We need a full-size humanoid robot for showrooms, exhibition halls and university labs. They order from us one at a time, each in its own colour, and I expect about 60 a year. It walks on flat indoor floors, sees and hears people, greets them, shakes hands and fetches light things. I want it person-sized: 1780 mm standing straight, and 70 kg. Our motion software is written for 62 driven axes, and the hands need five fingers. From shoulder to fingertip it should reach at least 700 mm. It has to lift and hold 5 kg between both hands, and put up with a visitor tugging a hand with 50 N. It should bow by 30 degrees and fold its knees to 120.

Power is 48 V. Plan for 450 W on average and three hours between charges, with an overnight charge (12 hours) and the battery left in; our chargers give 4 A. It's always clipped to an overhead safety line with two hooks, and the line must be able to carry the whole robot. There has to be a stop button on the body that still works if one contact or switch sticks. When it's pressed, the arms and upper body mustn't drop. The legs may give way, because the line catches it.

Visitors stand right beside it, so keep cables out of reach of their hands. We service it at the customer's site with hand tools, so the covers on the body and legs must come off without taking any joint apart. How you build it and who makes the pieces is up to you.

---

**Sharing out 62 axes**

Walking needs six axes a leg, and placing a hand needs six an arm, plus one to move the elbow clear. With three each at waist and neck, that makes 32. The other 30 go to the hands: 15 each, three per digit.

For loads I allow 13 kg a leg, 4.5 kg an arm, 25 kg for chest and head and 10 kg for waist and pelvis. The legs are 410 and 400 mm between axes. With the ankle 80 mm above the floor and the crown 890 mm above the hip, the robot stands 1780 mm tall. The arm is 297 + 290 + 190 = 777 mm from shoulder to middle fingertip.

**One hollow drive in five sizes**

Cables could loop round each joint outside, but visitors would catch them. So 24 joints get a hollow rotary unit: frameless motor, bought reducer with crossed roller bearing, and a tube for the cable. Diameters are 46, 55, 72, 100 and 116 mm. The small four use strain wave gears. The 116 uses a 25:1 planetary, which suits the faster leg joints.

The ring of M4 screws that holds a 116 unit carries its torque by friction: 8 × 6.6 kN × 0.12 × 54 mm = 342 N m, against a peak of 185.

**Arms: payload and tug**

- Shoulder, arm level, 2.5 kg in the hand: 2.5 × 9.81 × 0.647 = 16 N m, plus 13 for the arm. The 72 mm unit is rated at 36 and peaks at 80. A 50 N tug asks 32 + 13 = 45.
- Elbow, forearm level: 8.6 + 3.7 = 12.3 N m. The 55 mm unit is rated at only 10 but peaks at 30. It lifts the load for a short time, then its brake holds it: 0.35 × 80 = 28 N m. A tug asks 21. A 72 mm unit would hold without the brake, but it is too thick for a 59 mm elbow.
- Wrist: two self-locking 330 N linear drives lie beside the forearm frame and work both axes together. A tug asks 3 N m, against a peak of 2 × 330 × 0.012 = 7.9.

**Hands**

Tendons from the forearm would need 15 lines a hand across a wrist that bends 60 degrees. I put a 10 mm worm-geared servo in each finger joint, so only a three-wire lead crosses the wrist. With the load at the end of the base segments, each finger carries 24.5 N × 0.045 / 4 = 0.28 N m of its rated 0.5.

**Hips**

The pitch units stand back to back in the pelvis. Plate (13 mm), unit (78) and yoke with half the roll unit (69) put the roll axis 160 mm from the middle. On one leg, the other 57 kg has its centre about 191 mm inboard of that axis: 57 × 9.81 × 0.191 = 107 N m. The unit gives 66 rated and 185 peak. If each leg carries alone for 40% of the time, the root-mean-square load, which heats the motor, is 107 × √0.4 = 68 N m, just above the rating even without the load while the weight shifts across. So walks must be short, each with a rest on both feet half as long: 107 × √(0.4 × 2/3) = 55 N m, which leaves room for that load.

**Knee drive in the thigh**

A unit on the knee axis would be simpler. Its bought parts weigh 2.1 kg, though, and hanging them at 410 mm instead of 233 adds 2.1 × (0.41² − 0.233²) = 0.24 kg m² to every swing of the leg. So the unit sits in the thigh and works the shank through equal 45 mm cranks and a 177 mm rod.

The cranks start 22.5 degrees off the rod's line and end 22.5 degrees short of it, which gives 135 degrees of travel. At both ends the arm is 45 × sin 22.5° = 17.2 mm, so the peak of 185 N m puts 10.8 kN in the rod. Its net section of 10 × 7 mm then sees 154 MPa, and even taken as pinned it buckles only at 14 kN. A strap ties the knee block to the unit beside the rod, so that this force doesn't bend the thigh's plate. The pins on their M8 threads and fatigue in the rod's eyes are still to be worked out.

**Ankles and waist: two drives, two axes**

Leaning on one foot with the weight 140 mm ahead of the ankle takes 70 × 9.81 × 0.14 = 96 N m. One 116 mm unit gives 66, and its 58 mm radius won't fit above the foot's force sensor, whose top is 47 mm below the axis. Two roller-screw drives of 1000 N (1500 peak) lie along the shin and pull on a 50 mm heel lever. Together they give 100 N m, and by pushing against each other they roll the foot. These figures hold with the levers square to the rods and fall toward the ends of travel: at the left shank's 17 degrees the arm is 44.5 mm, which gives 89 N m.

The waist works the same way. Bowing 30 degrees with the load at arm's length puts chest and head about 0.18 m ahead of the waist, the arms 0.52 and the load 0.87: (25 × 0.18 + 9 × 0.52 + 5 × 0.87) × 9.81 = 133 N m. A single 116 mm unit is rated at 66. Two 72 mm units with 160:1 gears give 100 rated and 160 peak, and their brakes hold 2 × 0.9 × 160 = 288.

**Frames and skins at 60 a year**

There are about thirty different frames and forty different covers. Casting or moulding tools for each don't suit 60 sets a year.

- Pelvis, spine and limb frames are milled from 7075-T6; the chest, neck and head frames are 6061-T6. They are mostly flat plates meeting at right angles, so cutters reach them from a few sides.
- Crosses and knee axles are 42CrMo4.
- Housings, end caps and shafts are turned.
- Covers are PA12 printed from powder, 2 mm thick on most of the limbs and 2.5 mm on head, torso and pelvis. Paint gives each customer his colour.
- The visor is resin, in glossy black as modelled. It must become smoked and clear, because the camera sits behind it.
- Soles are cut from rubber sheet.

**Power, stop and cables**

450 W × 3 h = 1350 Wh, so a 1500 Wh, 31 Ah pack fills the lower chest, with the computer on top. At 4 A it charges in about 8 hours through a socket in the back.

The stop button has two contacts, and each holds one of two switches in series in the drives' supply. Opening either cuts the motors and closes the brakes; the computer stays on. Supply and a twisted CAN pair run from driver to driver through the hollow shafts.

**Assembly and service**

Each unit is built and run in on the bench, then bolted to its frame. The pelvis comes first, then the legs, waist, chest and head, then the finished arms, and last the torso's covers. Plugs that a joint will hide go in before it closes. Most body and leg covers go on over finished joints and come off with their own screws.

**Check against the brief**

- Height 1780 mm: met. Mass: my allowances add up to 70 kg with nothing to spare, so it is to be weighed, with bellows, boots, gloves and the added brakes on; what they add must come off the frames.
- 62 axes, five fingers: met. Reach: met, 777 mm.
- 5 kg in both hands: met for lifting and holding, but a level forearm relies on the elbow's brake for long holds.
- 50 N tug: met in the arm, within peak torque; keeping its balance is to be tested.
- Bow: met, 40 degrees; with the load at arm's length, on peak torque or brakes only.
- Knee: met by the bare joint, 135 degrees; with the bellows asked for below, to be tested. With the shanks leaning 45 degrees, a deep crouch takes 31 × 9.81 × 0.283 = 86 N m a knee, above the rating, so it must be short.
- Walking: missed without rests, with 68 N m at hip roll against 66. It needs a stronger unit there, or the buyer's yes to rests, which is still to be asked for. To be tested: the heat in the hip roll units, the ankles (96 N m against 89 rated, so on peak force) and fatigue in the hip bracket's corner.
- 48 V, three hours at 450 W, overnight charge: met by capacity while the pack is new, with 11% over; the 450 W average is to be tested. The planned mean currents give more, 10.5 A × 48 V + 60 W = 564 W, or 2.7 hours, so the drives must use less or the pack must grow.
- Safety line: each of the two eyes is rated at 140 kg, but they point backward and are pulled sideways, across their rings, which that rating doesn't cover. Swivel eyes rated for side pull must replace them, on a wider seat than the chest top's 12 mm edge. That seat has to be worked out for a caught fall. To be tested with a drop.
- Stop with one fault: met. Arms and torso held: met, by brakes; the shoulder's hold 0.9 × 100 = 90 N m, against 29. Head held: missed, because the neck has no brakes and may nod. Forearm twist and waist yaw aren't braked, so a hand or the body may turn. Brakes in the 46 mm unit and the 100 mm waist unit must hold head, hand and body; they make the units longer, so their room in neck, forearm and pelvis has to be worked out. The fingers lock too and could trap a visitor's hand, so they need a release. The brakes of hip roll, hip pitch and knee hold 3 × 25 = 75 N m each, less than the 107 that hip roll needs on one leg, and the ankles have none, so a stopped robot hangs on its line.
- Seeing and hearing: to be tested through the curved visor, once clear; the camera's video lead still has to be routed.
- Cables out of reach: missed. A braided loop shows behind each knee and another at each ankle, and thin leads show in the finger joints. The knee rod also moves in the open behind the knee and can pinch. A stiff bellows must close each knee over rod and loop, a soft boot each ankle and a thin glove each hand. Bellows and boots must open along a seam, to come off with the joint whole; whether the knee still folds to 120 degrees is to be tested.
- Covers off with joints intact: missed at the shoulder liners and the neck collar, which stay on until the arm or the head comes off; met elsewhere, with hex keys and a screwdriver. The foot cover comes away with the foot plate. Liners and collar must be split into halves, with screws reached from outside.

The helmet meets the neck before the neck drive reaches its limits, so the controller keeps nodding to −19 and +21 degrees.

**Safety eyes, bare knees and a nodding head**

The changes asked for above aren't yet in the model that follows. All of them hold up its release: eyes, knee bellows, brakes and finger release because people could get hurt, the rest because the brief asks for what they mend.

design.py (build123d, millimetres) builds the pieces and their assembly, and ends with product, the parts list, where each made piece names the folder of its shop programs. Its other words: bodies: what moves as one, the first standing still; joins: how the copies of a body hold; joints: a tree, each at 0 in the pose drawn; loops: pins that close a linkage; couples: gears, screws, belts and cables; order: each copy with the way it comes from, and how far; show: about six seconds of the product at work; yearly: how many are made in a year; spec: the ratings, loads, sizes and flows of such a product; drives: what moves each axis; tools: tool points with their payload; balances: it walks, flies, swims or balances; harnesses: wires and cables with their ends, holds and runs, cut to length. Part 1 of 5:

FILE: design.py
"""Full-size humanoid robot: 1780 mm, 70 kg, 62 driven axes, standing with bent knees and offering its right hand.

Sizes are in the robot's own frame (x forward, y to its left, z up); ROBOT turns that to face -x.
"""
import math
from collections import defaultdict
from dataclasses import dataclass, replace
from functools import cache

from build123d import *

ROBOT = Rot(0, 0, 180)
X, Y, Z = Vector(1, 0, 0), Vector(0, 1, 0), Vector(0, 0, 1)
SIDES = {"left": 1, "right": -1}

# ---------------------------------------------------------------- skeleton
HIP_X, HIP_Z = -52, 855
HIP_Y = 160  # roll axis from the middle
LEG_INSET = 26  # the leg's line lies inboard of the roll axis
THIGH = 410
SHANK, ANKLE_Z = 400, 80
WAIST_Z = 1046
SHOULDER_X, SHOULDER_Y, SHOULDER_Z = 5, 215, 1398
UPPER_ARM, ELBOW_AHEAD, FOREARM = 297, 22, 290
NECK_X, NECK_Z = 25, 1600

# The pose in degrees from limbs that hang straight, and the travel of each axis from there
POSE = {"left": {"shoulder pitch": 0, "shoulder roll": 5, "arm twist": 48, "elbow": 5, "forearm twist": -44, "wrist flexion": 0, "wrist deviation": 1, "hip pitch": -16.5, "hip roll": 0, "hip yaw": 0},
        "right": {"shoulder pitch": -59, "shoulder roll": 5, "arm twist": 35, "elbow": 1, "forearm twist": -35, "wrist flexion": 0, "wrist deviation": 0, "hip pitch": -23, "hip roll": 0, "hip yaw": 0}}
FINGER_POSE = {"left": [(4, 10, 12), (6, 14, 14), (14, 24, 18), (20, 32, 22)], "right": [(30, 44, 26)] * 4}
THUMB_POSE = {"left": (2, 14, 12), "right": (2, 14, 16)}
TRAVEL = {"neck yaw": (-70, 70), "neck pitch": (-35, 35), "neck roll": (-25, 25), "waist yaw": (-60, 60), "waist pitch": (-15, 40), "waist roll": (-20, 20),
          "shoulder pitch": (-170, 50), "shoulder roll": (-10, 140), "arm twist": (-90, 90), "elbow": (0, 130), "forearm twist": (-90, 90), "wrist flexion": (-60, 60), "wrist deviation": (-25, 25),
          "hip pitch": (-120, 30), "hip roll": (-20, 40), "hip yaw": (-40, 40), "knee": (0, 135), "ankle pitch": (-20, 45), "ankle roll": (-30, 30), "finger": (0, 90)}
# These are the axes' own limits. The controller also keeps the helmet off the neck (pitch -19 to 21) and a hanging arm off the flank (roll -6)

# ---------------------------------------------------------------- fits and screws
PITCH = {2: 0.4, 2.5: 0.45, 3: 0.5, 4: 0.7, 5: 0.8, 6: 1, 8: 1.25}  # ISO 261 coarse
CLEAR = {2: 2.2, 2.5: 2.7, 3: 3.4, 4: 4.5, 5: 5.5, 6: 6.6}  # ISO 273
HEAD = {2: 3.8, 2.5: 4.5, 3: 5.5, 4: 7, 5: 8.5, 6: 10, 8: 13}  # ISO 4762, class 12.9; every thread in metal gets medium thread locker
COUNTERBORE = {2: 4.2, 2.5: 4.8, 3: 6.2, 4: 8, 5: 9.5, 6: 11}
PRESS, SLIP, BOND = 0.02, 0.04, 0.06  # on the diameter: interference, play of a pilot, room for adhesive
BEARING_FIT = 0.01  # interference of k5 journals and N7 bores
LEAD_IN, FLAT = 0.4, 0.6
TAPPING_D, TAPPING_PILOT = 2.9, 2.3
WALL, SEAM = 2, 0.6  # of the shells
POST_D, WELL_D, WELL_FLOOR = 10, 6.4, 2.5  # screw posts in the shells


# ---------------------------------------------------------------- rotary units
@dataclass(frozen=True)
class Family:
    """What units with the same motor shaft share."""
    name: str
    bearing: int
    shaft: float
    bearing_d: float
    bearing_w: float
    shaft_bore: float
    tube_d: float
    tube_bore: float
    board_d: float
    board_hole: float
    cavity: float
    board_screw: float
    brake_l: float
    brake_pcd: float
    plug_slot: float  # width of the slot that takes the bus plug
    mouth: float  # radius at which the outward bus sockets open
    wire_z: float  # of the wires in a bus plug, above the board's underside
    lead_pitch: float
    brake_lead_r: float  # where the brake's leads come up to the top of the board

    ledge = property(lambda f: (f.cavity + f.board_d) / 4)  # radius of the board's screws and phase pads
    brake_d = property(lambda f: f.cavity - 1)


SMALL = Family("small", 6800, 10, 19, 5, 7, 6, 5, 38, 8, 28, 2, 0, 0, 8, 17, 2.8, 1.6, 0)
MEDIUM = Family("medium", 6802, 15, 24, 5, 11, 10, 8, 45, 10, 35, 2, 7, 28, 12, 20.5, 2.8, 2, 20)
LARGE = Family("large", 6804, 20, 32, 7, 16, 15, 13, 84, 18, 72, 2.5, 9, 62, 13, 34, 5.4, 3, 45)
WIDE = replace(MEDIUM, name="wide", cavity=49, brake_pcd=39)  # the brake of the 72 mm units: either waist crank alone holds the bowed body


@dataclass(frozen=True)
class Unit:
    """A rotary unit along z: the output face is z = 0; reducer, motor, brake, encoders and driver follow."""
    od: int
    family: Family
    reducer: str
    ratio: int
    reducer_l: float
    race_l: float  # to the back of the crossed roller bearing
    teeth_d: float
    out_d: float
    out_screw: float
    out_pcd: float
    out_count: int
    stator_d: float
    stack: float
    winding: float
    gap_d: float
    rotor_bore: float
    tie_screw: float
    tie_count: int
    tie_l: float
    lock_l: float  # the screws between the ties, as many again, which clamp output bearing and fixed gear to the housing
    ring: float  # thickness of the frame that holds the case
    disc: float  # thickness of the frame on the output
    wire_slot: float
    brake: bool
    rated: float
    peak: float
    rpm: float
    reducer_g: float
    motor_g: float
    motor_nm: float
    variant: str = ""  # tells its reducer from another of the same size
    wide_brake: bool = False  # wider than the driver, which then stands on a seat on its back

    brake_size = property(lambda u: WIDE if u.wide_brake else u.family)
    tie_pcd = property(lambda u: (u.od + u.stator_d) / 2)
    spot_face = property(lambda u: round(2 * COUNTERBORE[u.tie_screw] + 1.5) / 2)
    stack_z = property(lambda u: u.reducer_l + 2 + u.winding)
    stack_end = property(lambda u: u.stack_z + u.stack)
    cap_z = property(lambda u: u.stack_end + u.winding + 1 + PILOT)
    floor_z = property(lambda u: u.cap_z + PILOT)
    board_z = property(lambda u: u.floor_z + (u.family.brake_l if u.brake else 2) + ENCODER_ROOM)
    mount_z = property(lambda u: u.board_z - PILOT)
    teeth_z = property(lambda u: (u.race_l + 2.5, u.reducer_l - u.family.bearing_w - 0.5))
    disc_r = property(lambda u: u.out_d / 2 + 3)
    roomy = property(lambda u: u.stator_d > u.family.board_d + 12)  # the phase leads come up beside the board
    lead_r = property(lambda u: u.stator_d / 2 - 3.6 if u.roomy else u.family.ledge)
    planetary = property(lambda u: "planetary" in u.reducer)
    rings = property(lambda u: [f"Crossed roller bearing {ring} ring {u.od}{u.variant}" for ring in ("outer", "inner")])
    gears = property(lambda u: [f"{name} {u.od}{u.variant}" for name in (("Ring gear", "Planet carrier", "Sun gear") if u.planetary else ("Circular spline", "Flexspline", "Wave generator"))])


PILOT, OUT_PILOT, ENCODER_ROOM, AIR_GAP, BOARD_T = 1.5, 1, 4.5, 0.5, 1.6
BRAKE_LEAD_TURN, BRAKE_LEAD_HOLE = 237, 2.4
U46 = Unit(46, SMALL, "strain wave reducer, flat hollow unit 11, 100 to 1, 5 N m", 100, 20, 8, 28, 28, 3, 21, 4, 38, 6, 3, 25, 17, 2, 6, 35, 20, 5, 6, 5, False, 5, 11, 45, 130, 42, 0.12)
U55 = Unit(55, MEDIUM, "strain wave reducer, flat hollow unit 14, 80 to 1, 10 N m", 80, 23, 9, 35.6, 38, 3, 30, 6, 45, 8, 3, 31, 23, 2.5, 6, 40, 20, 5, 6, 6, True, 10, 30, 50, 260, 72, 0.25)
U72 = Unit(72, MEDIUM, "strain wave reducer, flat hollow unit 20, 100 to 1, 40 N m", 100, 28, 11, 50.8, 50, 4, 39, 6, 60, 10, 4, 37, 28, 3, 6, 45, 25, 6, 8, 7, True, 36, 80, 40, 560, 160, 0.5, wide_brake=True)
U72_WAIST = replace(U72, reducer="strain wave reducer, flat hollow unit 20, 160 to 1, 52 N m", ratio=160, rated=50, rpm=20, variant=" waist")
U100 = Unit(100, LARGE, "strain wave reducer, flat hollow unit 25, 50 to 1, 51 N m", 50, 34, 14, 63.5, 66, 6, 52, 4, 85, 13, 5, 63, 51, 4, 8, 50, 30, 8, 10, 10, False, 50, 110, 58, 1100, 400, 1.4)
U116 = Unit(116, LARGE, "planetary reducer, two stages, hollow, 25 to 1, 80 N m", 25, 32, 13, 96, 76, 6, 60, 6, 100, 18, 5, 75, 62, 4, 8, 60, 30, 8, 10, 10, True, 66, 185, 90, 1150, 690, 2.9)


def seat(origin, inward, slot):
    """A unit's frame on a link: the middle of its output face, the way into the unit, the way the cable goes."""
    return Plane(origin, x_dir=slot, z_dir=inward).location


# Where each unit's case and output lie on their links
PELVIS_PLATE_T, SPINE_PLATE_T = 13, 12
DECK_Z = 75  # underside of the pelvis deck above the hips
HIP_PITCH_CASE = seat((0, PELVIS_PLATE_T + U116.mount_z, 0), -Y, -X)
HIP_PITCH_GAP = HIP_Y - PELVIS_PLATE_T - U116.mount_z
HIP_PITCH_OUT = seat((0, -HIP_PITCH_GAP, 0), -Y, -X)
HIP_ROLL_X, HIP_YAW_Z = 41, -89
HIP_ROLL_CASE = seat((HIP_ROLL_X, 0, 0), -X, -Y)
HIP_ROLL_OUT = seat((HIP_ROLL_X, 0, 0), -X, (0, -LEG_INSET, HIP_YAW_Z + U100.disc / 2))
HIP_YAW_OUT = seat((0, -LEG_INSET, HIP_YAW_Z), -Z, X)
HIP_YAW_CASE = seat((0, 0, HIP_YAW_Z), -Z, Y)
KNEE_UNIT_Y, KNEE_UNIT_Z = -29, -233
KNEE_CASE = seat((0, KNEE_UNIT_Y, KNEE_UNIT_Z), Y, Z)
WAIST_YAW_CASE = seat((0, 0, DECK_Z + U100.ring + U100.mount_z), -Z, -X)
WAIST_BASE_Z = HIP_Z + DECK_Z + U100.ring + U100.mount_z - WAIST_Z
WAIST_YAW_OUT = seat((0, 0, WAIST_BASE_Z), -Z, -X)
WAIST_ROD = 80
WAIST_TILT_CASE = seat((0, SPINE_PLATE_T + U72.mount_z, WAIST_ROD), -Y, -X)
SHOULDER_GAP, SHOULDER_ROLL_X, ARM_TWIST_Z = 50, 36, -105
SHOULDER_PITCH_OUT = seat((0, -SHOULDER_GAP, 0), -Y, -X)
SHOULDER_ROLL_CASE = seat((SHOULDER_ROLL_X, 0, 0), -X, -Y)
SHOULDER_ROLL_OUT = seat((SHOULDER_ROLL_X, 0, 0), -X, -Z)
ARM_TWIST_CASE = seat((0, 0, ARM_TWIST_Z), Z, X)
ARM_TWIST_OUT = seat((0, 0, ARM_TWIST_Z), Z, -Y)
ELBOW_Y, FOREARM_TWIST_Z = 28, -84
ELBOW_CASE = seat((ELBOW_AHEAD, ELBOW_Y, -UPPER_ARM), -Y, Z - X)
ELBOW_OUT = seat((0, ELBOW_Y, 0), -Y, (-ELBOW_AHEAD, 0, FOREARM_TWIST_Z + U46.mount_z + U46.ring))
FOREARM_TWIST_CASE = seat((-ELBOW_AHEAD, 0, FOREARM_TWIST_Z), Z, Y)
SPINE_TOP = FOREARM + FOREARM_TWIST_Z  # above the wrist
FOREARM_TWIST_OUT = seat((0, 0, SPINE_TOP), Z, X)
CHEST_TOP_Z, CHEST_TOP_T = 1448, 12
NECK_YAW_Z = CHEST_TOP_Z + U46.mount_z - NECK_Z
NECK_YAW_CASE = seat((NECK_X, 0, NECK_Z + NECK_YAW_Z), -Z, -X)
NECK_YAW_OUT = seat((0, 0, NECK_YAW_Z), -Z, -Y)
NECK_PITCH_Y, NECK_ROLL_X = 23, 40
NECK_PITCH_CASE = seat((0, NECK_PITCH_Y, 0), -Y, -Z)
NECK_PITCH_OUT = seat((0, NECK_PITCH_Y, 0), -Y, X)
NECK_ROLL_OUT = seat((NECK_ROLL_X, 0, 0), X, Y)
NECK_ROLL_CASE = seat((NECK_ROLL_X, 0, 0), X, Z)

# ---------------------------------------------------------------- linkages
CROSS_L, CROSS_W, CROSS_H = 28, 36, 22  # waist and ankles
PIVOT_D, PIVOT_THREAD, PIVOT_THREAD_L = 8, 6, 8.5  # shoulder screws
BUSH_D, BUSH_FLANGE, BUSH_L, CHEEK = 10, 15, 9, 8
PIVOT_SHORT, PIVOT_LONG = 10, 40
BALL_D, EYE_D, EYE_W, STUD_REACH, EYE_REACH, JOINT_THREAD = 16, 24, 7, 16, 16, 8  # ball joints
CRANK, KNEE_LEVER_ANGLE = 45, 22.5
KNEE_ROD, KNEE_LUG_W, KNEE_LUG_R = THIGH + KNEE_UNIT_Z, 60, 26
KNEE_BEARING = (20, 42, 12)  # 7004 B, back to back
KNEE_AXLE_HEAD, KNEE_AXLE_HEAD_T, KNEE_WASHER_T = 23, 2, 4  # as the DIN 6340 washer at its other end
KNEE_PIN, KNEE_BUSH, KNEE_ROD_T, KNEE_ROD_W = (8, 10, 8, 9), (10, 12, 18, 8), 7, 22  # shoulder, its diameter, thread, its length; bore, outside, flange, length
STRAP_Y, STRAP_WALL, STRAP_BOSS, STRAP_BOSS_Z, STRAP_SCREWS = (-27, -17), 5, 16, -305, [(-15, -318), (15, -318)]
KNEE_BLOCK_SCREWS = [(x, z) for x in (-13, 13) for z in (-300, -324)]
KNEE_CLAMP, KNEE_CLAMP_WAY, KNEE_CLAMP_Z, KNEE_CABLE_D = (-53, 43, -343), Vector(-0.6, 0, -0.8), -325, 5.4
HEEL_LEVER, ANKLE_DRIVE_Y, ANKLE_DRIVE_TOP = 50, 30, (5, -112)
DRIVE_HEAD_Z, DRIVE_MOUNT_Z, DRIVE_STACK, DRIVE_BEARING_Z, DRIVE_NOSE_Z = -34, -54, 24, -170, -188  # down from the upper ball
DRIVE_NUT_D, DRIVE_ROD_D, DRIVE_ROD_L, DRIVE_LEAD = 20, 12, 175, 3
DRIVE_KEY = (3, 1)  # width and depth of the rod's two keyways
WRIST_BALL, WRIST_TOP_BALL = (12, 15, 0), (12, 4, 168)
WRIST_PIN_D, WRIST_DOWEL_D, WRIST_BLOCK = 5, 2.5, (8, 14, 9)
SPINE_T, SPINE_ROOT_T, SPINE_BACK = 7, 8.6, -12

# ---------------------------------------------------------------- frames
DECK_SCREWS = (-90, -78, 78, 90)
PELVIS_BOLTS = [(80, 44), (58, -30)]
HIP_FILLET = 10.5  # in the hip bracket's corner, which bends at every step
SPINE_SCREWS, YOKE_HALF = (-57, -46, 46, 57), 72
SPINE_FOOT, CHEST_FLOOR_Z, CHEST_FLOOR_T = 40, 1176, 8
CHEST_BACK, CHEST_FRONT = -85, 75
CHEST_HALF = SHOULDER_Y - SHOULDER_GAP - U72.mount_z - U72.ring  # inside the side plates
FLOOR_SCREWS, TOP_SCREWS = (-70, -5, 60), (-36, 40)
BATTERY = (156, 2 * CHEST_HALF - 0.1, 170)
BATTERY_SCREWS = [(-65, 1215), (55, 1215), (-65, 1335), (55, 1335)]
TRAY_T, TRAY_SCREWS = 3, (1212, 1280)
POWER_BOARD, POWER_BOARD_Z, STANDOFF = (140, 90), 1255, 5
POWER_BOARD_HOLES = [(a, b) for a in (-64, 64) for b in (-25, 25)]
COMPUTER, COMPUTER_X = (90, 120, 48), 20
TIE_MOUNT_H = 3.5
TIE_MOUNTS = {"stop button": seat((CHEST_BACK, 33, CHEST_FLOOR_Z + CHEST_FLOOR_T / 2), -X, -Z), "neck feed": seat((-25, 40, CHEST_TOP_Z - CHEST_TOP_T), -Z, -Y), "leg feed": seat((-100, -SPINE_PLATE_T, WAIST_Z + SPINE_FOOT - 5.5), -Y, -Z),
              **{f"{side} waist feed": seat((CHEST_BACK, s * 48, CHEST_FLOOR_Z + CHEST_FLOOR_T / 2), -X, -Z) for side, s in SIDES.items()},
              **{f"{side} arm feed": seat((-68, s * CHEST_HALF, 1378), -Y * s, (0.8, 0, 0.6)) for side, s in SIDES.items()}}
FAN, FAN_PITCH, FAN_Y, FAN_Z = 40, 32, 42, 1384
HEAD_PLATE_X = NECK_ROLL_X + U46.mount_z
CAMERA, CAMERA_Z = (12, 56, 22), 66
HAND_BOARD, HAND_BOARD_Z, HAND_BOARD_HOLES = (84, 22), 112, (-22, 22)
PALM_BOARD, PALM_BOARD_Z, PALM_BOARD_Y, PALM_BOARD_HOLES = (54, 14), -51, -5, [(-16, 3), (16, 3)]
PALM_SOCKETS = (-22, -11, 0, 11, 22)
FOOT_PLATE_T, SOLE_T, FOOT_SENSOR = 8, 5, (70, 20)
FOOT_SENSOR_SCREWS = [(a, b) for a in (-8, 8) for b in (-24, 24)]
FOOT_OUTLINE = [(-42, 0, 38), (132, 0, 48)]  # heel and toe circles

# ---------------------------------------------------------------- hands
PHALANGES = (45, 28, 22)
FINGER_W, FINGER_GAP = 17, 12
KNUCKLES = [(27, -92), (9, -95), (-9, -92), (-27, -86)]
THUMB_ROOT, THUMB_SPREAD, THUMB_TWIST, THUMB_PHALANGES = (59, 0, -73), 25, -55, (1, 1, 2)
SERVO_HEAD, SERVO_BODY, SERVO_T, SERVO_NECK, SERVO_L = 6.4, 11.6, 10, 9, 18
SERVO_LEAD_X, SERVO_OUTPUT_D, FINGER_PIN_D = 4.6, 4.6, 3
WRIST_BALL_R = 26
HAND_BACK = [(-60, 0), (80, 0), (80, -38), (40, -57), (40, -100), (-60, -100)]  # the root of the thumb belongs to the palm
PALM_SCREWS = [(-7, -34), (7, -34)]
PALM_FILLET = 5.5  # where the palm frame's tongue leaves its fork

# ---------------------------------------------------------------- skins: z, back, front, right, left, fullness
HEAD_ROWS = [(1512, 106, 124, -12, 12, 2), (1520, 80, 131, -27, 27, 2), (1540, 40, 143, -44, 44, 2), (1565, 0, 154, -57, 57, 2.1), (1588, -20, 160, -65, 65, 2.1), (1603, -24, 151, -69, 69, 2.3), (1620, -28, 136, -72, 72, 2.6),
             (1638, -30, 136, -75, 75, 2.6), (1655, -30, 153, -76, 76, 2.3), (1674, -27, 160, -75, 75, 2.2), (1696, -19, 154, -68, 68, 2.1), (1720, -2, 134, -53, 53, 2), (1738, 25, 104, -30, 30, 2), (1745, 54, 72, -7, 7, 2)]
VISOR_EDGE = [(8, 1750), (20, 1727), (42, 1697), (61, 1668), (75, 1628), (88, 1585), (103, 1546), (120, 1505)]
VISOR_SEAM = 1629  # one piece is too large for the resin printer
JAW_LINE = [(-40, 1588), (0, 1592), (22, 1593), (44, 1587), (66, 1568), (87, 1539), (113, 1505)]
NECK_ROWS = [(1466, -75, 71, -92, 92, 2.2), (1483, -64, 66, -74, 74, 2.1), (1500, -43, 61, -52, 52, 2), (1522, -25, 61, -41, 41, 2), (1555, -14, 70, -40, 40, 2.3), (1580, -12, 80, -42, 42, 2.5), (1606, -12, 84, -44, 44, 2.6)]
NECK_SEAM, NECK_THROAT, NECK_SCREWS = 1536, 30.5, [(NECK_X - 10, 1556), (NECK_X + 10, 1556)]
THROAT_LAND = [(51.8, NECK_SEAM + 6), (60.2, 1562), (69.2, 1580), (75, 1607)]  # where an opening runs out of a wall at a flat angle, the edge is cut back to a land
TORSO_ROWS = [(1026, -104, 92, -113, 113, 3), (1065, -142, 102, -123, 123, 3), (1100, -146, 109, -128, 128, 2.9), (1153, -142, 119, -138, 138, 2.8), (1244, -131, 133, -157, 157, 2.8), (1320, -122, 136, -168, 168, 2.8),
              (1360, -118, 126, -170, 170, 2.9), (1405, -109, 105, -170, 170, 3.2), (1445, -90, 82, -168, 168, 3.5), (1466, -74, 68, -160, 160, 3.5), (1477, -52, 46, -125, 125, 3)]
ARM_HOLE = [(14, 1450), (38, 1444), (60, 1418), (67, 1370), (63, 1311), (47, 1263), (7, 1238), (-35, 1243), (-60, 1270), (-69, 1319), (-65, 1376), (-51, 1420), (-27, 1447)]  # highest and lowest at the seam, so that both shells slide off the liner
LINER_Y, LINER_SCREWS = 140, [(-48, 1345), (45, 1355)]
FLANK_LINE = [(-170, 1114, 0), (-78, 1108, 22), (-55, 1170, 18), (24, 1170, 18), (44, 1098, 22), (150, 1098, 0)]
TORSO_SPLIT = -5
WAIST_HEM = [(30, 1024), (130, 1040), (130, 1024)]  # the covers' lower edge rises at the sides, in front and behind, to pass the pelvis
WAIST_ARCHES = {1: [(-112, 1020), (-58, 1062, 40), (58, 1062, 40), (112, 1020)], -1: [(-60, 1020), (-28, 1033, 20), (28, 1033, 20), (60, 1020)]}
CHEST_SCREWS = (1190, 1298)  # heights of the back shell's screws
CHEST_TIES = [(TORSO_SPLIT, s * y, z) for s in (-1, 1) for y, z in ((146, 1217), (134, 1467))]
EYE_X, EYE_Y = -70, 120
STOP_AT = (-143, 45, 1091)
PANEL_AT, PANEL_RECESS, PANEL_THREAD = (-140, -45, 1091), 3, 12  # on the far side of the back
PANEL_FITTINGS = {name: Vector(PANEL_AT) + Y * y for name, y in (("Power button", 9), ("Charging socket", -9))}
PELVIS_ROWS = [(786, -82, -20, -40, 40, 2.5), (800, -112, 12, -68, 68, 3), (830, -141, 42, -80, 80, 2.6), (860, -154, 57, -82, 82, 2.4), (915, -158, 66, -83, 83, 2.4), (948, -157, 68, -92, 92, 2.6),
               (961, -156, 69, -123, 123, 3), (984, -151, 64, -124, 124, 3), (996, -134, 46, -100, 100, 2.6), (1004, -124, 22, -74, 74, 2)]
PELVIS_FLANK = [(-200, 130), (-66, 130), (-14, 80, 40), (22, 65, 60), (100, 62)]  # in plan: drawn in where the thighs rise
PELVIS_COVER_SCREWS = (-30, 30)
SHOULDER_ROWS = [(-123, -40, 40, -40, 40, 2), (-90, -44, 44, -41, 41, 2.5), (-55, -48, 48, -42, 42, 3.4), (-25, -49, 49, -44, 44, 4.5), (0, -49, 49, -42, 42, 5), (20, -48.5, 48.5, -35, 35, 5), (32, -47, 47, -22, 22, 5), (37, -43, 43, -8, 8, 5)]
SHOULDER_BARREL_D, SHOULDER_BARREL_L, SHOULDER_NOTCH = 79, 69, -27
SHOULDER_CAP_SCREWS, SHOULDER_CAP_TIES = [(-11, -36), (11, -36)], [(0, 38, -40), (0, 35.5, -96), (0, -35.5, -96)]
SHOULDER_WELL_MOUTHS = (-26, -15, -15)  # the ties' wells open here, before the skin over them runs out
UPPER_ARM_ROWS = [(-312, -12, 12, -33, 33, 5), (-296, -25, 16, -36, 36, 4), (-270, -32, 22, -36.5, 36.5, 3.5), (-245, -35, 31, -36, 36, 2.7), (-215, -37, 36, -37, 37, 2.2), (-170, -38, 38, -38, 38, 2), (-127, -39, 39, -39, 39, 2)]
UPPER_ARM_SCREWS = (-150, -225)
ELBOW_D, ELBOW_HALF, ELBOW_CAP_D, KNEE_CAP_D, CAP_T = 59, 41, 45, 45, 1.5
ELBOW_ROWS = [(-61, -51, 7, -29, 29, 2), (-52, -52, 10, -35, 35, 2.8), (-41, -54, 16, -40, 40, 4), (-25, -56, 32, -41, 41, 6), (0, -58, 48, -41, 41, 8), (32, -58, 50, -41, 41, 8)]
ELBOW_SCREWS, ELBOW_TIES = [(-27, -24)], [(-48, -26)]
FOREARM_ROWS = [(16, -23.5, 23.5, -23.5, 23.5, 2), (70, -25.5, 25.5, -25.5, 25.5, 2), (130, -27, 27, -27, 27, 2), (228, -28.5, 28.5, -28.5, 28.5, 2)]
FOREARM_SCREWS, FOREARM_TIE, WRIST_SCREW_Z = (174,), (-15, 186), 33
CUFF_D = 58
PALM_ROWS = [(-88, -37, 37, -10, 10, 4), (-76, -38, 45, -12, 13, 3.8), (-61, -37, 63, -14, 15, 3.4), (-45, -34, 59, -15, 15, 3.2), (-28, -31, 49, -15, 15, 2.7), (-12, -25, 27, -12, 12, 2.2)]
HIP_ROWS = [(-92, -81, 81, -90, 63.5, 3), (-50, -83, 83, -82, 66.5, 3), (0, -84, 84, -66, 67, 3), (25, -80, 80, -62, 67, 3), (50, -68, 68, -54, 62, 3), (70, -47, 47, -41, 48, 3), (80, -26, 26, -26, 36, 2.6), (84, -8, 8, -6, 18, 2.2)]
HIP_FLAT = 62.5
HIP_LAND = [(69, -30), (69.5, -19), (63, 4), (55.8, 28), (56.6, 44), (55.2, 52), (52, 59), (46, 66)]  # on the inside of the opening's edge
HIP_SCREWS = [(8, -56), (-8, -70)]
THIGH_ROWS = [(-450, -42, 42, -58, 58, 6), (-410, -42, 46, -58, 58, 6), (-372, -38, 56, -60, 62, 5), (-348, -40, 61, -62, 65, 4.5), (-302, -72, 70, -65, 69, 3.6), (-268, -81, 77, -67, 73, 3.6), (-225, -75, 84, -68, 77, 3.6),
              (-175, -74, 87, -67, 81, 3.3), (-93.5, -80, 82, -64, 88, 3)]
THIGH_PANEL = [(-100, -172), (-58, -187), (-34, -221), (-21, -264), (-20, -314), (-27, -345), (-45, -372)]
THIGH_SCREWS, THIGH_TIES, PANEL_SCREWS = [(0, STRAP_BOSS_Z), (0, -338)], [(68, -112), (72, -150), (58, -290), (-64, -125)], (-8, 22)
KNEE_CHEEK_R, KNEE_HALF, PANEL_SCREW_Z = 35, 58, -312
OUTER_CHEEK_LAND, INNER_CHEEK_LAND = 51.6, [(-32.5, -428), (-32.5, -406), (-28.7, -378), (-28.7, -345)]  # on the cheeks' rear edges
SHANK_ROWS = [(-362, -58, 32, -44, 44, 2.8), (-300, -62, 36, -55, 55, 3.2), (-240, -66, 43, -63, 63, 3.2), (-180, -68, 49, -65, 65, 3.2), (-130, -62, 49, -63, 63, 3.2), (-75, -52, 41, -57, 57, 3.6), (-20, -46, 40, -56, 56, 4)]  # below the knee
CALF_OPENING = [(19, -30), (4, -48), (-12, -78), (-19, -128), (-37, -160), (-80, -194)]
SHANK_SCREWS = [(29, -200), (13, -315)]
FOOT_ROWS = [(5, -84, 184, -52, 52, 3.4), (22, -83, 181, -52, 52, 3.3), (36, -80, 150, -50, 50, 3), (48, -77, 98, -47, 47, 2.8), (58, -73, 62, -44, 44, 2.8)]
FOOT_SCREWS = [(75, -24), (75, 24)]


# ================================================================ sketches and features
CUT, KEEP = Mode.SUBTRACT, Mode.INTERSECT
UP = (Align.CENTER, Align.CENTER, Align.MIN)


def outline(corners):
    """A sketch through corners (u, v) or (u, v, radius)."""
    with BuildSketch() as sketch:
        Polygon(*[c[:2] for c in corners], align=None)
        for u, v, radius in (c for c in corners if len(c) > 2 and c[2]):
            fillet(sketch.vertices().sort_by_distance((u, v, 0))[0], radius)
    return sketch.sketch


def belt(circles):
    """A sketch bounded by a belt laid anticlockwise round circles (u, v, radius); radius 0 is a corner, a negative one a hollow."""
    spans = []
    for (u0, v0, r0), (u1, v1, r1) in zip(circles, circles[1:] + circles[:1]):
        normal = math.atan2(v1 - v0, u1 - u0) - math.acos((r0 - r1) / math.hypot(u1 - u0, v1 - v0))
        spans.append(((u0 + r0 * math.cos(normal), v0 + r0 * math.sin(normal)), (u1 + r1 * math.cos(normal), v1 + r1 * math.sin(normal))))
    with BuildSketch() as sketch:
        with BuildLine():
            for before, span, circle in zip(spans[-1:] + spans, spans, circles):
                if circle[2]:
                    TangentArc(before[1], span[0], tangent=Vector(before[1]) - Vector(before[0]))
                Line(*span)
        make_face()
    return sketch.sketch


def curved(points, corners=()):
    """A sketch bounded by a smooth curve, closed on itself or through straight corners."""
    with BuildSketch() as sketch:
        with BuildLine():
            Spline(*points, periodic=not corners)
            if corners:
                Polyline(points[-1], *corners, points[0])
        make_face()
    return sketch.sketch


def oblong(u0, u1, v0, v1, radius=0):
    return outline([(u0, v0, radius), (u1, v0, radius), (u1, v1, radius), (u0, v1, radius)])


def slot(start, end, width):
    return belt([(*start, width / 2), (*end, width / 2)])


def prism(sketch, axis, start, end, mode=Mode.ADD, at=Location()):
    """Extrudes a sketch along "x" (drawn in y, z), "y" (in x, z) or "z" (in x, y) of the frame at."""
    plane, way = {"x": (Plane.YZ, X), "y": (Plane.XZ, Y), "z": (Plane.XY, Z)}[axis]
    extrude(at * Pos(way * start) * plane.location * sketch, end - start, dir=toward(at, way), mode=mode)


def spun(profile, mode=Mode.ADD):
    """Revolves a profile of (radius, z) about z."""
    revolve(Plane.XZ * outline(profile), Axis.Z, mode=mode)


def chamfered(profile):
    """Replaces each corner (radius, z, size) of a turned profile by its chamfer."""
    points = []
    for before, corner, after in zip(profile[-1:] + profile, profile, profile[1:] + profile[:1]):
        for other in (before, after) if len(corner) > 2 else ():
            share = corner[2] / math.dist(corner[:2], other[:2])
            points.append(tuple(c + (o - c) * share for c, o in zip(corner[:2], other)))
        points += [corner] * (len(corner) == 2)
    return points


def point(frame, at):
    return (frame * Pos(Vector(at))).position


def toward(frame, way):
    return point(frame, way) - frame.position


def circle_of(pcd, count, z=0, start=None):
    """A bolt circle; unless start is given, it straddles +x, where the cable goes."""
    turns = [math.radians((180 / count if start is None else start) + 360 * k / count) for k in range(count)]
    return [(pcd / 2 * math.cos(t), pcd / 2 * math.sin(t), z) for t in turns]


def rounds(points, way, d, length, mode=Mode.ADD, at=Location()):
    """Cylinders that start at the points and run along way."""
    with Locations(*[at * Plane(p, z_dir=way).location for p in points]):
        Cylinder(d / 2, length, align=UP, mode=mode)


def holes(points, way, d, depth, at=Location()):
    rounds(points, way, d, depth, CUT, at)


def tapped(points, way, d, depth, at=Location()):
    """Blind threads, with the core hole three pitches deeper."""
    holes(points, way, d, depth, at)
    holes(points, way, d - PITCH[d], depth + 3 * PITCH[d], at)


def sunk(points, way, d, depth, at=Location()):
    """Counterbored holes for cap screws."""
    holes(points, way, CLEAR[d], depth, at)
    holes(points, way, COUNTERBORE[d], d + 0.2, at)


def wells(points, way, reach=150):
    """Screw wells in a shell's posts, which stand on the points and run out along way."""
    holes(points, way, CLEAR[3], WELL_FLOOR)
    holes([Vector(p) + way * WELL_FLOOR for p in points], way, WELL_D, reach)


def even(rows, count):
    """Rows at even steps, on curves that pass through the given ones and never overshoot them."""
    steps = [math.hypot(b[0] - a[0], max(abs(v - u) for u, v in zip(a[1:5], b[1:5]))) for a, b in zip(rows, rows[1:])]
    rates = [[(v - u) / h for u, v in zip(a, b)] for a, b, h in zip(rows, rows[1:], steps)]
    slopes = [rates[0], *([2 * p * q / (p + q) if p * q > 0 else 0 for p, q in zip(a, b)] for a, b in zip(rates, rates[1:])), rates[-1]]
    out = []
    for i in range(count):
        s, k = i * sum(steps) / (count - 1), 0
        while k < len(steps) - 1 and s > steps[k]:
            s, k = s - steps[k], k + 1
        t, h = s / steps[k], steps[k]
        out.append([(1 + 2 * t) * (1 - t) ** 2 * a + t * (1 - t) ** 2 * h * p + t * t * (3 - 2 * t) * b + t * t * (t - 1) * h * q for a, b, p, q in zip(rows[k], rows[k + 1], slopes[k], slopes[k + 1])])
    return out


def cross_section(z, back, front, right, left, fullness):
    """A rounded section at height z: fullness 2 is an ellipse, 6 nearly square."""
    points = []
    for k in range(28):
        c, s = math.cos(t := math.pi * (1 + (2 * k + 1) / 28)), math.sin(t)
        r = (abs(c) ** fullness + abs(s) ** fullness) ** (-1 / fullness)
        points.append(Vector((back + front + (front - back) * r * c) / 2, (right + left + (left - right) * r * s) / 2, z))
    return Wire([Edge.make_spline(points, periodic=True, parameters=list(range(29)))])


def skin(rows, wall=0, closed=(False, False), count=18):
    """A smooth solid lofted through rows. With wall: the room inside it, which runs out of the bottom and top unless closed."""
    laid = even(rows, count)
    if wall:
        fine = even(rows, 1500)
        low, high = rows[0][0] + wall * closed[0], rows[-1][0] - wall * closed[1]
        inside = [r for r in fine if low - 1e-6 <= r[0] <= high + 1e-6]
        laid = []
        for row in (inside[round(k * (len(inside) - 1) / (count - 1))] for k in range(count)):
            near = [(r, math.sqrt(wall ** 2 - (r[0] - row[0]) ** 2)) for r in fine if abs(r[0] - row[0]) < wall]
            laid.append([row[0], *(max(r[i] + w for r, w in near) if i % 2 else min(r[i] - w for r, w in near) for i in range(1, 5)), row[5]])
        for end, inner, shut, way in ((laid[0], laid[1], closed[0], -1), (laid[-1], laid[-2], closed[1], 1)):
            share = 0 if shut else way * 0.2 / (end[0] - inner[0])
            end[:5] = [a + (a - b) * share for a, b in zip(end[:5], inner)]
    return Solid.make_loft([cross_section(*row) for row in laid])


def keep_between(axis, start, end):
    prism(oblong(-2000, 2000, -2000, 2000), axis, start, end, KEEP)


def mirrored(part):
    with BuildPart() as other:
        add(part.mirror(Plane.XZ))
    return other.part


def disc_leg(u, at, reach, half):
    """The plate on a unit's output, which runs on to a root of that half width."""
    prism(belt([(0, 0, u.disc_r), (reach, -half, 0), (reach, half, 0)]), "z", -u.disc, OUT_PILOT, at=at)


def ring_leg(u, at, reach, half, rim=0, rib=0):
    """The plate that holds a unit's case, likewise; rim makes it wider and rib thicker."""
    prism(belt([(0, 0, u.od / 2 + rim), (reach, -half, 0), (reach, half, 0)]), "z", u.mount_z, u.mount_z + u.ring + rib, at=at)


def output_seat(u, at, cable=0, flush=True):
    """Pilot recess, bolt circle, cable hole and a cable slot of that length for a unit's output."""
    holes([(0, 0, 0)], Z, u.out_d + SLIP, OUT_PILOT, at)
    holes([(0, 0, 0)], -Z, u.family.tube_bore + 1.5, u.disc, at)
    bolts = circle_of(u.out_pcd, u.out_count, -u.disc)
    if flush:
        sunk(bolts, Z, u.out_screw, u.disc, at)
    else:
        holes(bolts, Z, CLEAR[u.out_screw], u.disc, at)
    if cable:
        prism(slot((0, 0), (cable, 0), u.wire_slot), "z", -u.disc, OUT_PILOT, CUT, at)


def case_seat(u, at, cable, back=0, rib=0):
    """Pilot bore, bolt circle and the slot for the bus plug of a unit's case; in a rib the screws' heads are sunk."""
    holes([(0, 0, u.mount_z)], Z, u.stator_d, u.ring + rib, at)
    holes(circle_of(u.tie_pcd, u.tie_count, u.mount_z), Z, CLEAR[u.tie_screw], u.ring, at)
    if rib:
        holes(circle_of(u.tie_pcd, u.tie_count, u.mount_z + u.ring), Z, u.spot_face, rib, at)
    prism(slot((-back, 0), (cable, 0), u.family.plug_slot), "z", u.mount_z, u.mount_z + u.ring + rib, CUT, at)


# ================================================================ standard parts
def make_screw(d, length):
    with BuildPart() as screw:
        spun(chamfered([(0, -length), (d / 2, -length), (d / 2, 0), (HEAD[d] / 2, 0), (HEAD[d] / 2, d, d / 10), (0, d)]))
        with BuildSketch(Plane.XY.offset(d)):
            RegularPolygon(0.45 * d, 6)
        extrude(amount=-0.55 * d, mode=CUT)
    return screw.part


def make_tapping_screw(length, d=TAPPING_D):
    with BuildPart() as screw:
        spun([(0, -length), (0.1 * d, -length), (d / 2, 0.8 * d - length), (d / 2, 0), (0.95 * d, 0), (0.95 * d, 0.48 * d), (0.62 * d, 0.83 * d), (0, 0.83 * d)])
        with Locations((0, 0, 0.83 * d)):
            Box(d, d / 4, 0.9 * d, mode=CUT)
            Box(d / 4, d, 0.9 * d, mode=CUT)
    return screw.part


def make_shoulder_screw(length, d=PIVOT_D, thread=PIVOT_THREAD, thread_l=PIVOT_THREAD_L):
    with BuildPart() as screw:
        spun(chamfered([(0, -length - thread_l), (thread / 2, -length - thread_l), (thread / 2, -length), ((d - SLIP) / 2, -length), ((d - SLIP) / 2, 0), (0.8 * d, 0), (0.8 * d, 4.5, 0.5), (0, 4.5)]))
        with BuildSketch(Plane.XY.offset(4.5)):
            RegularPolygon(d / 4, 6, major_radius=False)
        extrude(amount=-3, mode=CUT)
    return screw.part


def make_sleeve(bore, outside, length):
    """Washers, spacers, plain bushes and, without a bore, pins."""
    with BuildPart() as sleeve:
        spun([(bore / 2, 0), (outside / 2, 0), (outside / 2, length), (bore / 2, length)])
    return sleeve.part


def make_flanged_bush(bore=PIVOT_D, outside=BUSH_D, flange=BUSH_FLANGE, length=BUSH_L):
    with BuildPart() as bush:
        spun([(bore / 2, 0.9), (flange / 2, 0.9), (flange / 2, 0), (outside / 2 + PRESS, 0), (outside / 2 + PRESS, 1 - length), (bore / 2, 1 - length)])
    return bush.part


def make_tie_mount():
    """The cable lies along x on its bridge."""
    with BuildPart() as mount:
        prism(outline([(-5.5, 0), (5.5, 0), (5.5, 1), (3, TIE_MOUNT_H), (-3, TIE_MOUNT_H), (-5.5, 1)]), "y", -2, 2)
        prism(oblong(-5.5, 5.5, -4, 4, 1), "z", 0, 0.8)
        prism(oblong(-1.7, 1.7, 0.8, TIE_MOUNT_H - 1), "y", -2, 2, CUT)
    return mount.part


def make_bearing_ring(bore, outside, width, inner):
    split = bore + 0.32 * (outside - bore)
    return make_sleeve(bore, split, width) if inner else make_sleeve(split + 0.1, outside, width)


# ================================================================ rotary units
def make_output_ring(u):
    """Inner ring of the reducer's crossed roller bearing, which is the output flange; the rollers are drawn as a ridge"""
    r, middle, roller, tube = u.out_d / 2, (u.race_l + 2) / 2, u.race_l / 5, (u.family.tube_d + BOND) / 2
    with BuildPart() as ring:
        spun(chamfered([(u.family.tube_bore / 2, 0, 1.5), (r, 0, 0.3), (r, middle - roller), (r + roller, middle), (r, middle + roller), (r, u.race_l), (tube, u.race_l), (tube, 2), (u.family.tube_bore / 2, 2)]))
        holes(circle_of(u.out_pcd, u.out_count), Z, u.out_screw, u.race_l - 0.5)
    return ring.part


def make_outer_ring(u):
    r, middle, roller = u.out_d / 2 + 0.05, (u.race_l + 2) / 2, u.race_l / 5
    with BuildPart() as ring:
        spun([(r, 2), (u.od / 2, 2), (u.od / 2, u.race_l), (r, u.race_l), (r, middle + roller), (r + roller, middle), (r, middle - roller)])
        holes(circle_of(u.tie_pcd, u.tie_count, start=0), Z, CLEAR[u.tie_screw], u.race_l)
        holes(circle_of(u.tie_pcd, u.tie_count, start=0), Z, HEAD[u.tie_screw] + 0.1, u.reducer_l + 2 * u.tie_screw - u.lock_l)
    return ring.part


def make_circular_spline(u):
    """The reducer's fixed gear; its fine teeth are drawn as a smooth face"""
    free, r = max(u.teeth_d, u.out_d) / 2 + 1, u.teeth_d / 2 + 0.1
    with BuildPart() as ring:
        spun([(free, u.race_l), (u.od / 2, u.race_l), (u.od / 2, u.reducer_l), (u.stator_d / 2, u.reducer_l), (u.stator_d / 2, u.reducer_l - 2), (r, u.reducer_l - 2), (r, u.teeth_z[0]), (free, u.teeth_z[0])])
        holes(circle_of(u.tie_pcd, u.tie_count, u.reducer_l), -Z, u.tie_screw, 10)
        holes(circle_of(u.tie_pcd, u.tie_count, start=0), Z, CLEAR[u.tie_screw], u.reducer_l)
    return ring.part


def make_flexspline(u):
    r, bore = u.teeth_d / 2, u.family.tube_d / 2 + 0.5
    with BuildPart() as cup:
        spun([(bore, u.race_l), (r - 3, u.race_l), (r - 3, u.race_l + 0.6), (r, u.race_l + 0.6), (r, u.teeth_z[1]), (r - 0.8, u.teeth_z[1]), (r - 0.8, u.race_l + 1.5), (bore, u.race_l + 1.5)])
    return cup.part


def bore_flat(f, low, high):
    """The flat in a hub's bore, by which the rotor shaft drives it."""
    prism(oblong(f.shaft / 2 - FLAT, f.shaft / 2 + 0.3, -3.6, 3.6), "z", low, high)


def make_wave_generator(u):
    r, (low, high) = u.teeth_d / 2 - 0.9, u.teeth_z
    with BuildPart() as plug:
        spun([(u.family.shaft / 2, low), (r, low), (r, high), (0.92 * r, high), (0.92 * r, high - 1.5), (0.78 * r, high - 1.5), (0.78 * r, high), (u.family.shaft / 2, high)])
        bore_flat(u.family, low, high)
    return plug.part


def make_planet_carrier(u):
    sun = u.family.shaft + 4
    with BuildPart() as carrier:
        spun([(sun / 2 - 3, u.race_l), (u.out_d / 2 - 1, u.race_l), (u.out_d / 2 - 1, u.race_l + 2), (sun / 2 - 3, u.race_l + 2)])
        rounds(circle_of((u.teeth_d + sun) / 2, 3, u.race_l + 2), Z, 10, 1)
        rounds(circle_of((u.teeth_d + sun) / 2, 3, u.teeth_z[0]), Z, (u.teeth_d - sun) / 2 - 0.2, u.teeth_z[1] - u.teeth_z[0])
    return carrier.part


def make_sun_gear(u):
    with BuildPart() as sun:
        rounds([(0, 0, u.teeth_z[0])], Z, u.family.shaft + 4, u.teeth_z[1] - u.teeth_z[0])
        holes([(0, 0, 0)], Z, u.family.shaft, u.reducer_l)
        bore_flat(u.family, *u.teeth_z)
    return sun.part


def make_stator(u, stack=None):
    """Laminations with potted end windings; the stack stands on z = 0."""
    stack, r, bore = stack or u.stack, u.stator_d / 2, u.gap_d / 2
    with BuildPart() as stator:
        spun([(bore, 0), (bore + 0.6, 0), (bore + 0.6, -u.winding), (r - 1.6, -u.winding), (r - 1.6, 0), (r, 0), (r, stack), (r - 1.6, stack), (r - 1.6, stack + u.winding), (bore + 0.6, stack + u.winding), (bore + 0.6, stack), (bore, stack)])
    return stator.part


def make_rotor(u, stack=None, bore=None):
    return make_sleeve(bore or u.rotor_bore, u.gap_d - 2 * AIR_GAP, stack or u.stack)


def housing_profile(u):
    f, z = u.family, u.reducer_l
    race, pilot, bore = (f.bearing_d - BEARING_FIT) / 2, (u.stator_d - SLIP) / 2, (u.stator_d + BOND) / 2
    return chamfered([(f.bearing_d / 2 - 1.5, z - f.bearing_w), (f.bearing_d / 2 + 2, z - f.bearing_w), (f.bearing_d / 2 + 2, z - PILOT), (pilot, z - PILOT, LEAD_IN), (pilot, z), (u.od / 2, z), (u.od / 2, u.cap_z), (bore, u.cap_z, LEAD_IN),
                      (bore, u.stack_z), (u.stator_d / 2 - 1, u.stack_z), (u.stator_d / 2 - 1, z + 1), (race, z + 1, LEAD_IN), (race, z + 1 - f.bearing_w), (f.bearing_d / 2 - 1.5, z + 1 - f.bearing_w)])


def make_housing(u):
    with BuildPart() as housing:
        spun(housing_profile(u))
        holes(circle_of(u.tie_pcd, u.tie_count), Z, CLEAR[u.tie_screw], u.cap_z)
        tapped(circle_of(u.tie_pcd, u.tie_count, u.reducer_l, 0), Z, u.tie_screw, 2.5 * u.tie_screw)
    return housing.part


def end_cap_profile(u):
    f = u.brake_size
    race, pilot, spigot, hub = (f.bearing_d + PRESS) / 2, (u.stator_d - SLIP) / 2, (u.stator_d + BOND + 2 * PRESS) / 2, u.floor_z - 1 - f.bearing_w
    return chamfered([(race, hub, LEAD_IN), (f.bearing_d / 2 + 2, hub), (f.bearing_d / 2 + 2, u.cap_z - PILOT), (spigot, u.cap_z - PILOT, LEAD_IN), (spigot, u.cap_z), (u.od / 2, u.cap_z), (u.od / 2, u.mount_z), (pilot, u.mount_z),
                      (pilot, u.board_z, LEAD_IN), (f.cavity / 2, u.board_z), (f.cavity / 2, u.floor_z), (f.bearing_d / 2 - 1.5, u.floor_z), (f.bearing_d / 2 - 1.5, u.floor_z - 0.8), (race, u.floor_z - 0.8)])


def make_end_cap(u):
    """Carries the rear shaft bearing, which is bonded in under preload, the brake and the driver; the leads pass its notches."""
    f = u.brake_size
    with BuildPart() as cap:
        spun(end_cap_profile(u))
        holes(circle_of(u.tie_pcd, u.tie_count), Z, CLEAR[u.tie_screw], u.mount_z)
        if not u.wide_brake:
            holes(circle_of(2 * f.ledge, 2, u.cap_z - PILOT, 45), Z, f.board_screw - PITCH[f.board_screw], u.board_z)
            holes(circle_of(2 * f.ledge, 2, u.board_z, 45), -Z, f.board_screw, 5.5)
        wide, corner = f.lead_pitch + 2, (f.lead_pitch + 1) / 2
        outer = -u.lead_r - corner
        prism(oblong(-wide, wide, outer, outer + f.lead_pitch + 1.4, corner), "z", u.cap_z - PILOT, u.board_z, CUT)
        prism(oblong(-wide, wide, outer, 3 - f.cavity / 2, corner), "z", u.floor_z, u.board_z, CUT)
        if u.brake and not u.wide_brake:
            prism(slot((0, 0), (f.brake_lead_r, 0), f.lead_pitch + 1.4), "z", u.floor_z, u.board_z, CUT, Rot(0, 0, BRAKE_LEAD_TURN))
        if u.brake:
            holes(circle_of(f.brake_pcd + 3, 2, u.floor_z, 135), -Z, f.board_screw, 2 * PILOT)
    return cap.part


def rotor_shaft_profile(u):
    f = u.family
    journal, collar, drum, rear, end = (f.shaft + BEARING_FIT) / 2, f.shaft / 2 + 1.2, (u.rotor_bore - BOND) / 2, u.floor_z - 1 - f.bearing_w, u.board_z - 3.4
    return chamfered([(f.shaft_bore / 2, u.teeth_z[0]), (journal, u.teeth_z[0], LEAD_IN), (journal, u.reducer_l + 1), (collar, u.reducer_l + 1), (collar, u.stack_z - 1.5), (u.rotor_bore / 2 + 1.5, u.stack_z - 1.5), (u.rotor_bore / 2 + 1.5, u.stack_z),
                      (drum, u.stack_z), (drum, u.stack_end, LEAD_IN), (collar, u.stack_end), (collar, rear), (journal, rear), (journal, end, LEAD_IN), (f.shaft_bore / 2, end)])


def make_rotor_shaft(u):
    """The reducer's input and the brake's disc each sit on a flat, against its shoulder."""
    r = u.family.shaft / 2
    with BuildPart() as shaft:
        spun(rotor_shaft_profile(u))
        for low, high in [u.teeth_z] + [(u.floor_z + 0.3, u.board_z)] * u.brake:
            prism(oblong(r - FLAT, r + 1, -r, r), "z", low, high, CUT)
    return shaft.part


def cable_tube_length(u):
    return u.board_z - 3.5


def make_cable_tube(u):
    """Turns with the output, keeps the cable off the rotor, and carries the output encoder's ring."""
    return make_sleeve(u.family.tube_bore, u.family.tube_d, cable_tube_length(u))


def make_motor_encoder_ring(f):
    """z = 0 is the driver's underside."""
    r = f.shaft / 2
    with BuildPart() as ring:
        spun([(r, -6.2), (r + 1.2, -6.2), (r + 1.2, -4.2), (r + 6, -4.2), (r + 6, -1.5), (r + 3, -1.5), (r + 3, -3.4), (r, -3.4)])
    return ring.part


def make_output_encoder_ring(f):
    return make_sleeve(f.tube_d + BOND, f.shaft + 5, 1.5)


SEAT_SCREWS = circle_of(2 * MEDIUM.ledge, 2, 0, 45)


def make_driver_seat():
    """Lies between the wide brake and the driver, round the encoder rings, and leads the driver's heat away."""
    half = MEDIUM.lead_pitch + 2
    with BuildPart() as ring:
        add(make_sleeve(MEDIUM.cavity, WIDE.cavity - 0.3, ENCODER_ROOM))
        holes(SEAT_SCREWS, Z, CLEAR[MEDIUM.board_screw], ENCODER_ROOM)
        holes(circle_of(2 * MEDIUM.brake_lead_r, 1, 0, BRAKE_LEAD_TURN), Z, BRAKE_LEAD_HOLE + 0.4, ENCODER_ROOM)
        prism(oblong(-half, half, -WIDE.cavity, 0), "z", 2, ENCODER_ROOM, CUT)  # under the ends of the motor's leads
    return ring.part


def make_brake_body(f):
    """Toothed armature, springs and coil round the groove in which the disc runs; the leads start in the notch, or on the back of the wide one. Drawn as one body"""
    bore, groove = f.shaft / 2 + 2, f.brake_pcd / 2 - 1
    with BuildPart() as body:
        spun([(bore, 0), (f.brake_d / 2, 0), (f.brake_d / 2, f.brake_l), (bore, f.brake_l), (bore, 2.6), (groove, 2.6), (groove, 1), (bore, 1)])
        holes(circle_of(f.brake_pcd + 3, 2, 0, 135), Z, CLEAR[f.board_screw], f.brake_l)
        holes(circle_of(f.brake_pcd + 3, 2, 3, 135), Z, COUNTERBORE[f.board_screw], f.brake_l)
        if f is WIDE:
            holes(SEAT_SCREWS, Z, f.board_screw, f.brake_l)
        else:
            prism(oblong(f.brake_d / 2 - 3.6, f.brake_d, -3, 3), "z", 1, f.brake_l, CUT, Rot(0, 0, BRAKE_LEAD_TURN))
    return body.part


def make_brake_disc(f):
    r = f.shaft / 2
    with BuildPart() as disc:
        spun([(r, 0.3), (r + 1.5, 0.3), (r + 1.5, 1.1), (f.brake_pcd / 2 - 1.4, 1.1), (f.brake_pcd / 2 - 1.4, 2.5), (r + 1.5, 2.5), (r + 1.5, 5), (r, 5)])
        bore_flat(f, 0.3, 5)
    return disc.part


def make_driver_board(f):
    with BuildPart() as board:
        spun([(f.board_hole / 2, 0), (f.board_d / 2 - 0.2, 0), (f.board_d / 2 - 0.2, BOARD_T), (f.board_hole / 2, BOARD_T)])
        holes(circle_of(2 * f.ledge, 2, 0, 45), Z, CLEAR[f.board_screw], BOARD_T)
        holes([(k * f.lead_pitch, -f.ledge, 0) for k in (-1, 0, 1)], Z, f.lead_pitch - 0.9, BOARD_T)
        if 0 < f.brake_lead_r < f.board_d / 2:
            holes(circle_of(2 * f.brake_lead_r, 1, 0, BRAKE_LEAD_TURN), Z, BRAKE_LEAD_HOLE, BOARD_T)
    return board.part


# ================================================================ ankle drives: z = 0 is the upper ball, the rod points down
DRIVE_REAR = Pos(0, 0, DRIVE_MOUNT_Z - U55.mount_z)  # end cap, encoder and driver are those of the 55 mm unit
DRIVE_CAP_Z = DRIVE_MOUNT_Z - U55.mount_z + U55.cap_z
DRIVE_STACK_Z = DRIVE_MOUNT_Z - U55.mount_z + U55.stack_end - DRIVE_STACK

def drive_housing_profile():
    r, bore, race, step = U55.od / 2, (U55.stator_d + BOND) / 2, (LARGE.bearing_d + PRESS) / 2, DRIVE_STACK_Z - U55.winding - 1
    guide = (DRIVE_ROD_D + 2) / 2
    return chamfered([(guide, DRIVE_NOSE_Z, LEAD_IN), (10, DRIVE_NOSE_Z), (18, DRIVE_BEARING_Z - 4), (18, step - 9), (r, step - 1), (r, DRIVE_CAP_Z), (bore, DRIVE_CAP_Z, LEAD_IN), (bore, DRIVE_STACK_Z), (U55.stator_d / 2 - 1, DRIVE_STACK_Z),
                      (U55.stator_d / 2 - 1, step), (race, step, LEAD_IN), (race, DRIVE_BEARING_Z), (14, DRIVE_BEARING_Z), (14, DRIVE_BEARING_Z - 1), (guide, DRIVE_BEARING_Z - 1)])


def make_drive_housing():
    with BuildPart() as housing:
        spun(drive_housing_profile())
        tapped(circle_of(U55.tie_pcd, U55.tie_count, DRIVE_CAP_Z), -Z, U55.tie_screw, 8)
    return housing.part


def drive_head_profile():
    return chamfered([(U55.stator_d / 2, DRIVE_MOUNT_Z, LEAD_IN), (U55.od / 2, DRIVE_MOUNT_Z), (U55.od / 2, DRIVE_MOUNT_Z + 12), (22, DRIVE_MOUNT_Z + 12), (20, DRIVE_MOUNT_Z + 15), (11, DRIVE_HEAD_Z), (JOINT_THREAD / 2, DRIVE_HEAD_Z),
                      (JOINT_THREAD / 2, DRIVE_MOUNT_Z + 9.5), (U55.stator_d / 2, DRIVE_MOUNT_Z + 9.5)])


def make_drive_head():
    with BuildPart() as head:
        spun(drive_head_profile())
        holes(circle_of(U55.tie_pcd, U55.tie_count, DRIVE_MOUNT_Z), Z, CLEAR[U55.tie_screw], 12)
        prism(slot((0, 0), (U55.od, 0), MEDIUM.plug_slot), "z", DRIVE_MOUNT_Z, DRIVE_MOUNT_Z + 9.5, CUT)
    return head.part


def make_roller_nut():
    """The long nut of the inverted roller screw, which is the motor's shaft. No anvil reaches its lower bearing, which doesn't pass the stator: that journal is a sliding fit, bonded."""
    top, rear = DRIVE_MOUNT_Z + PILOT - 3.4, DRIVE_CAP_Z + PILOT - 1 - MEDIUM.bearing_w
    r, journal = (DRIVE_NUT_D - PRESS) / 2, (MEDIUM.shaft + BEARING_FIT) / 2
    with BuildPart() as nut:
        spun([(8.05, DRIVE_BEARING_Z), (r, DRIVE_BEARING_Z), (r, DRIVE_BEARING_Z + LARGE.bearing_w), (11.5, DRIVE_BEARING_Z + LARGE.bearing_w), (11.5, DRIVE_STACK_Z), (11 - BOND / 2, DRIVE_STACK_Z), (11 - BOND / 2, rear), (journal, rear), (journal, top), (0, top),
              (0, rear + 2), (6, rear + 2), (8.05, rear - 2)])
    return nut.part
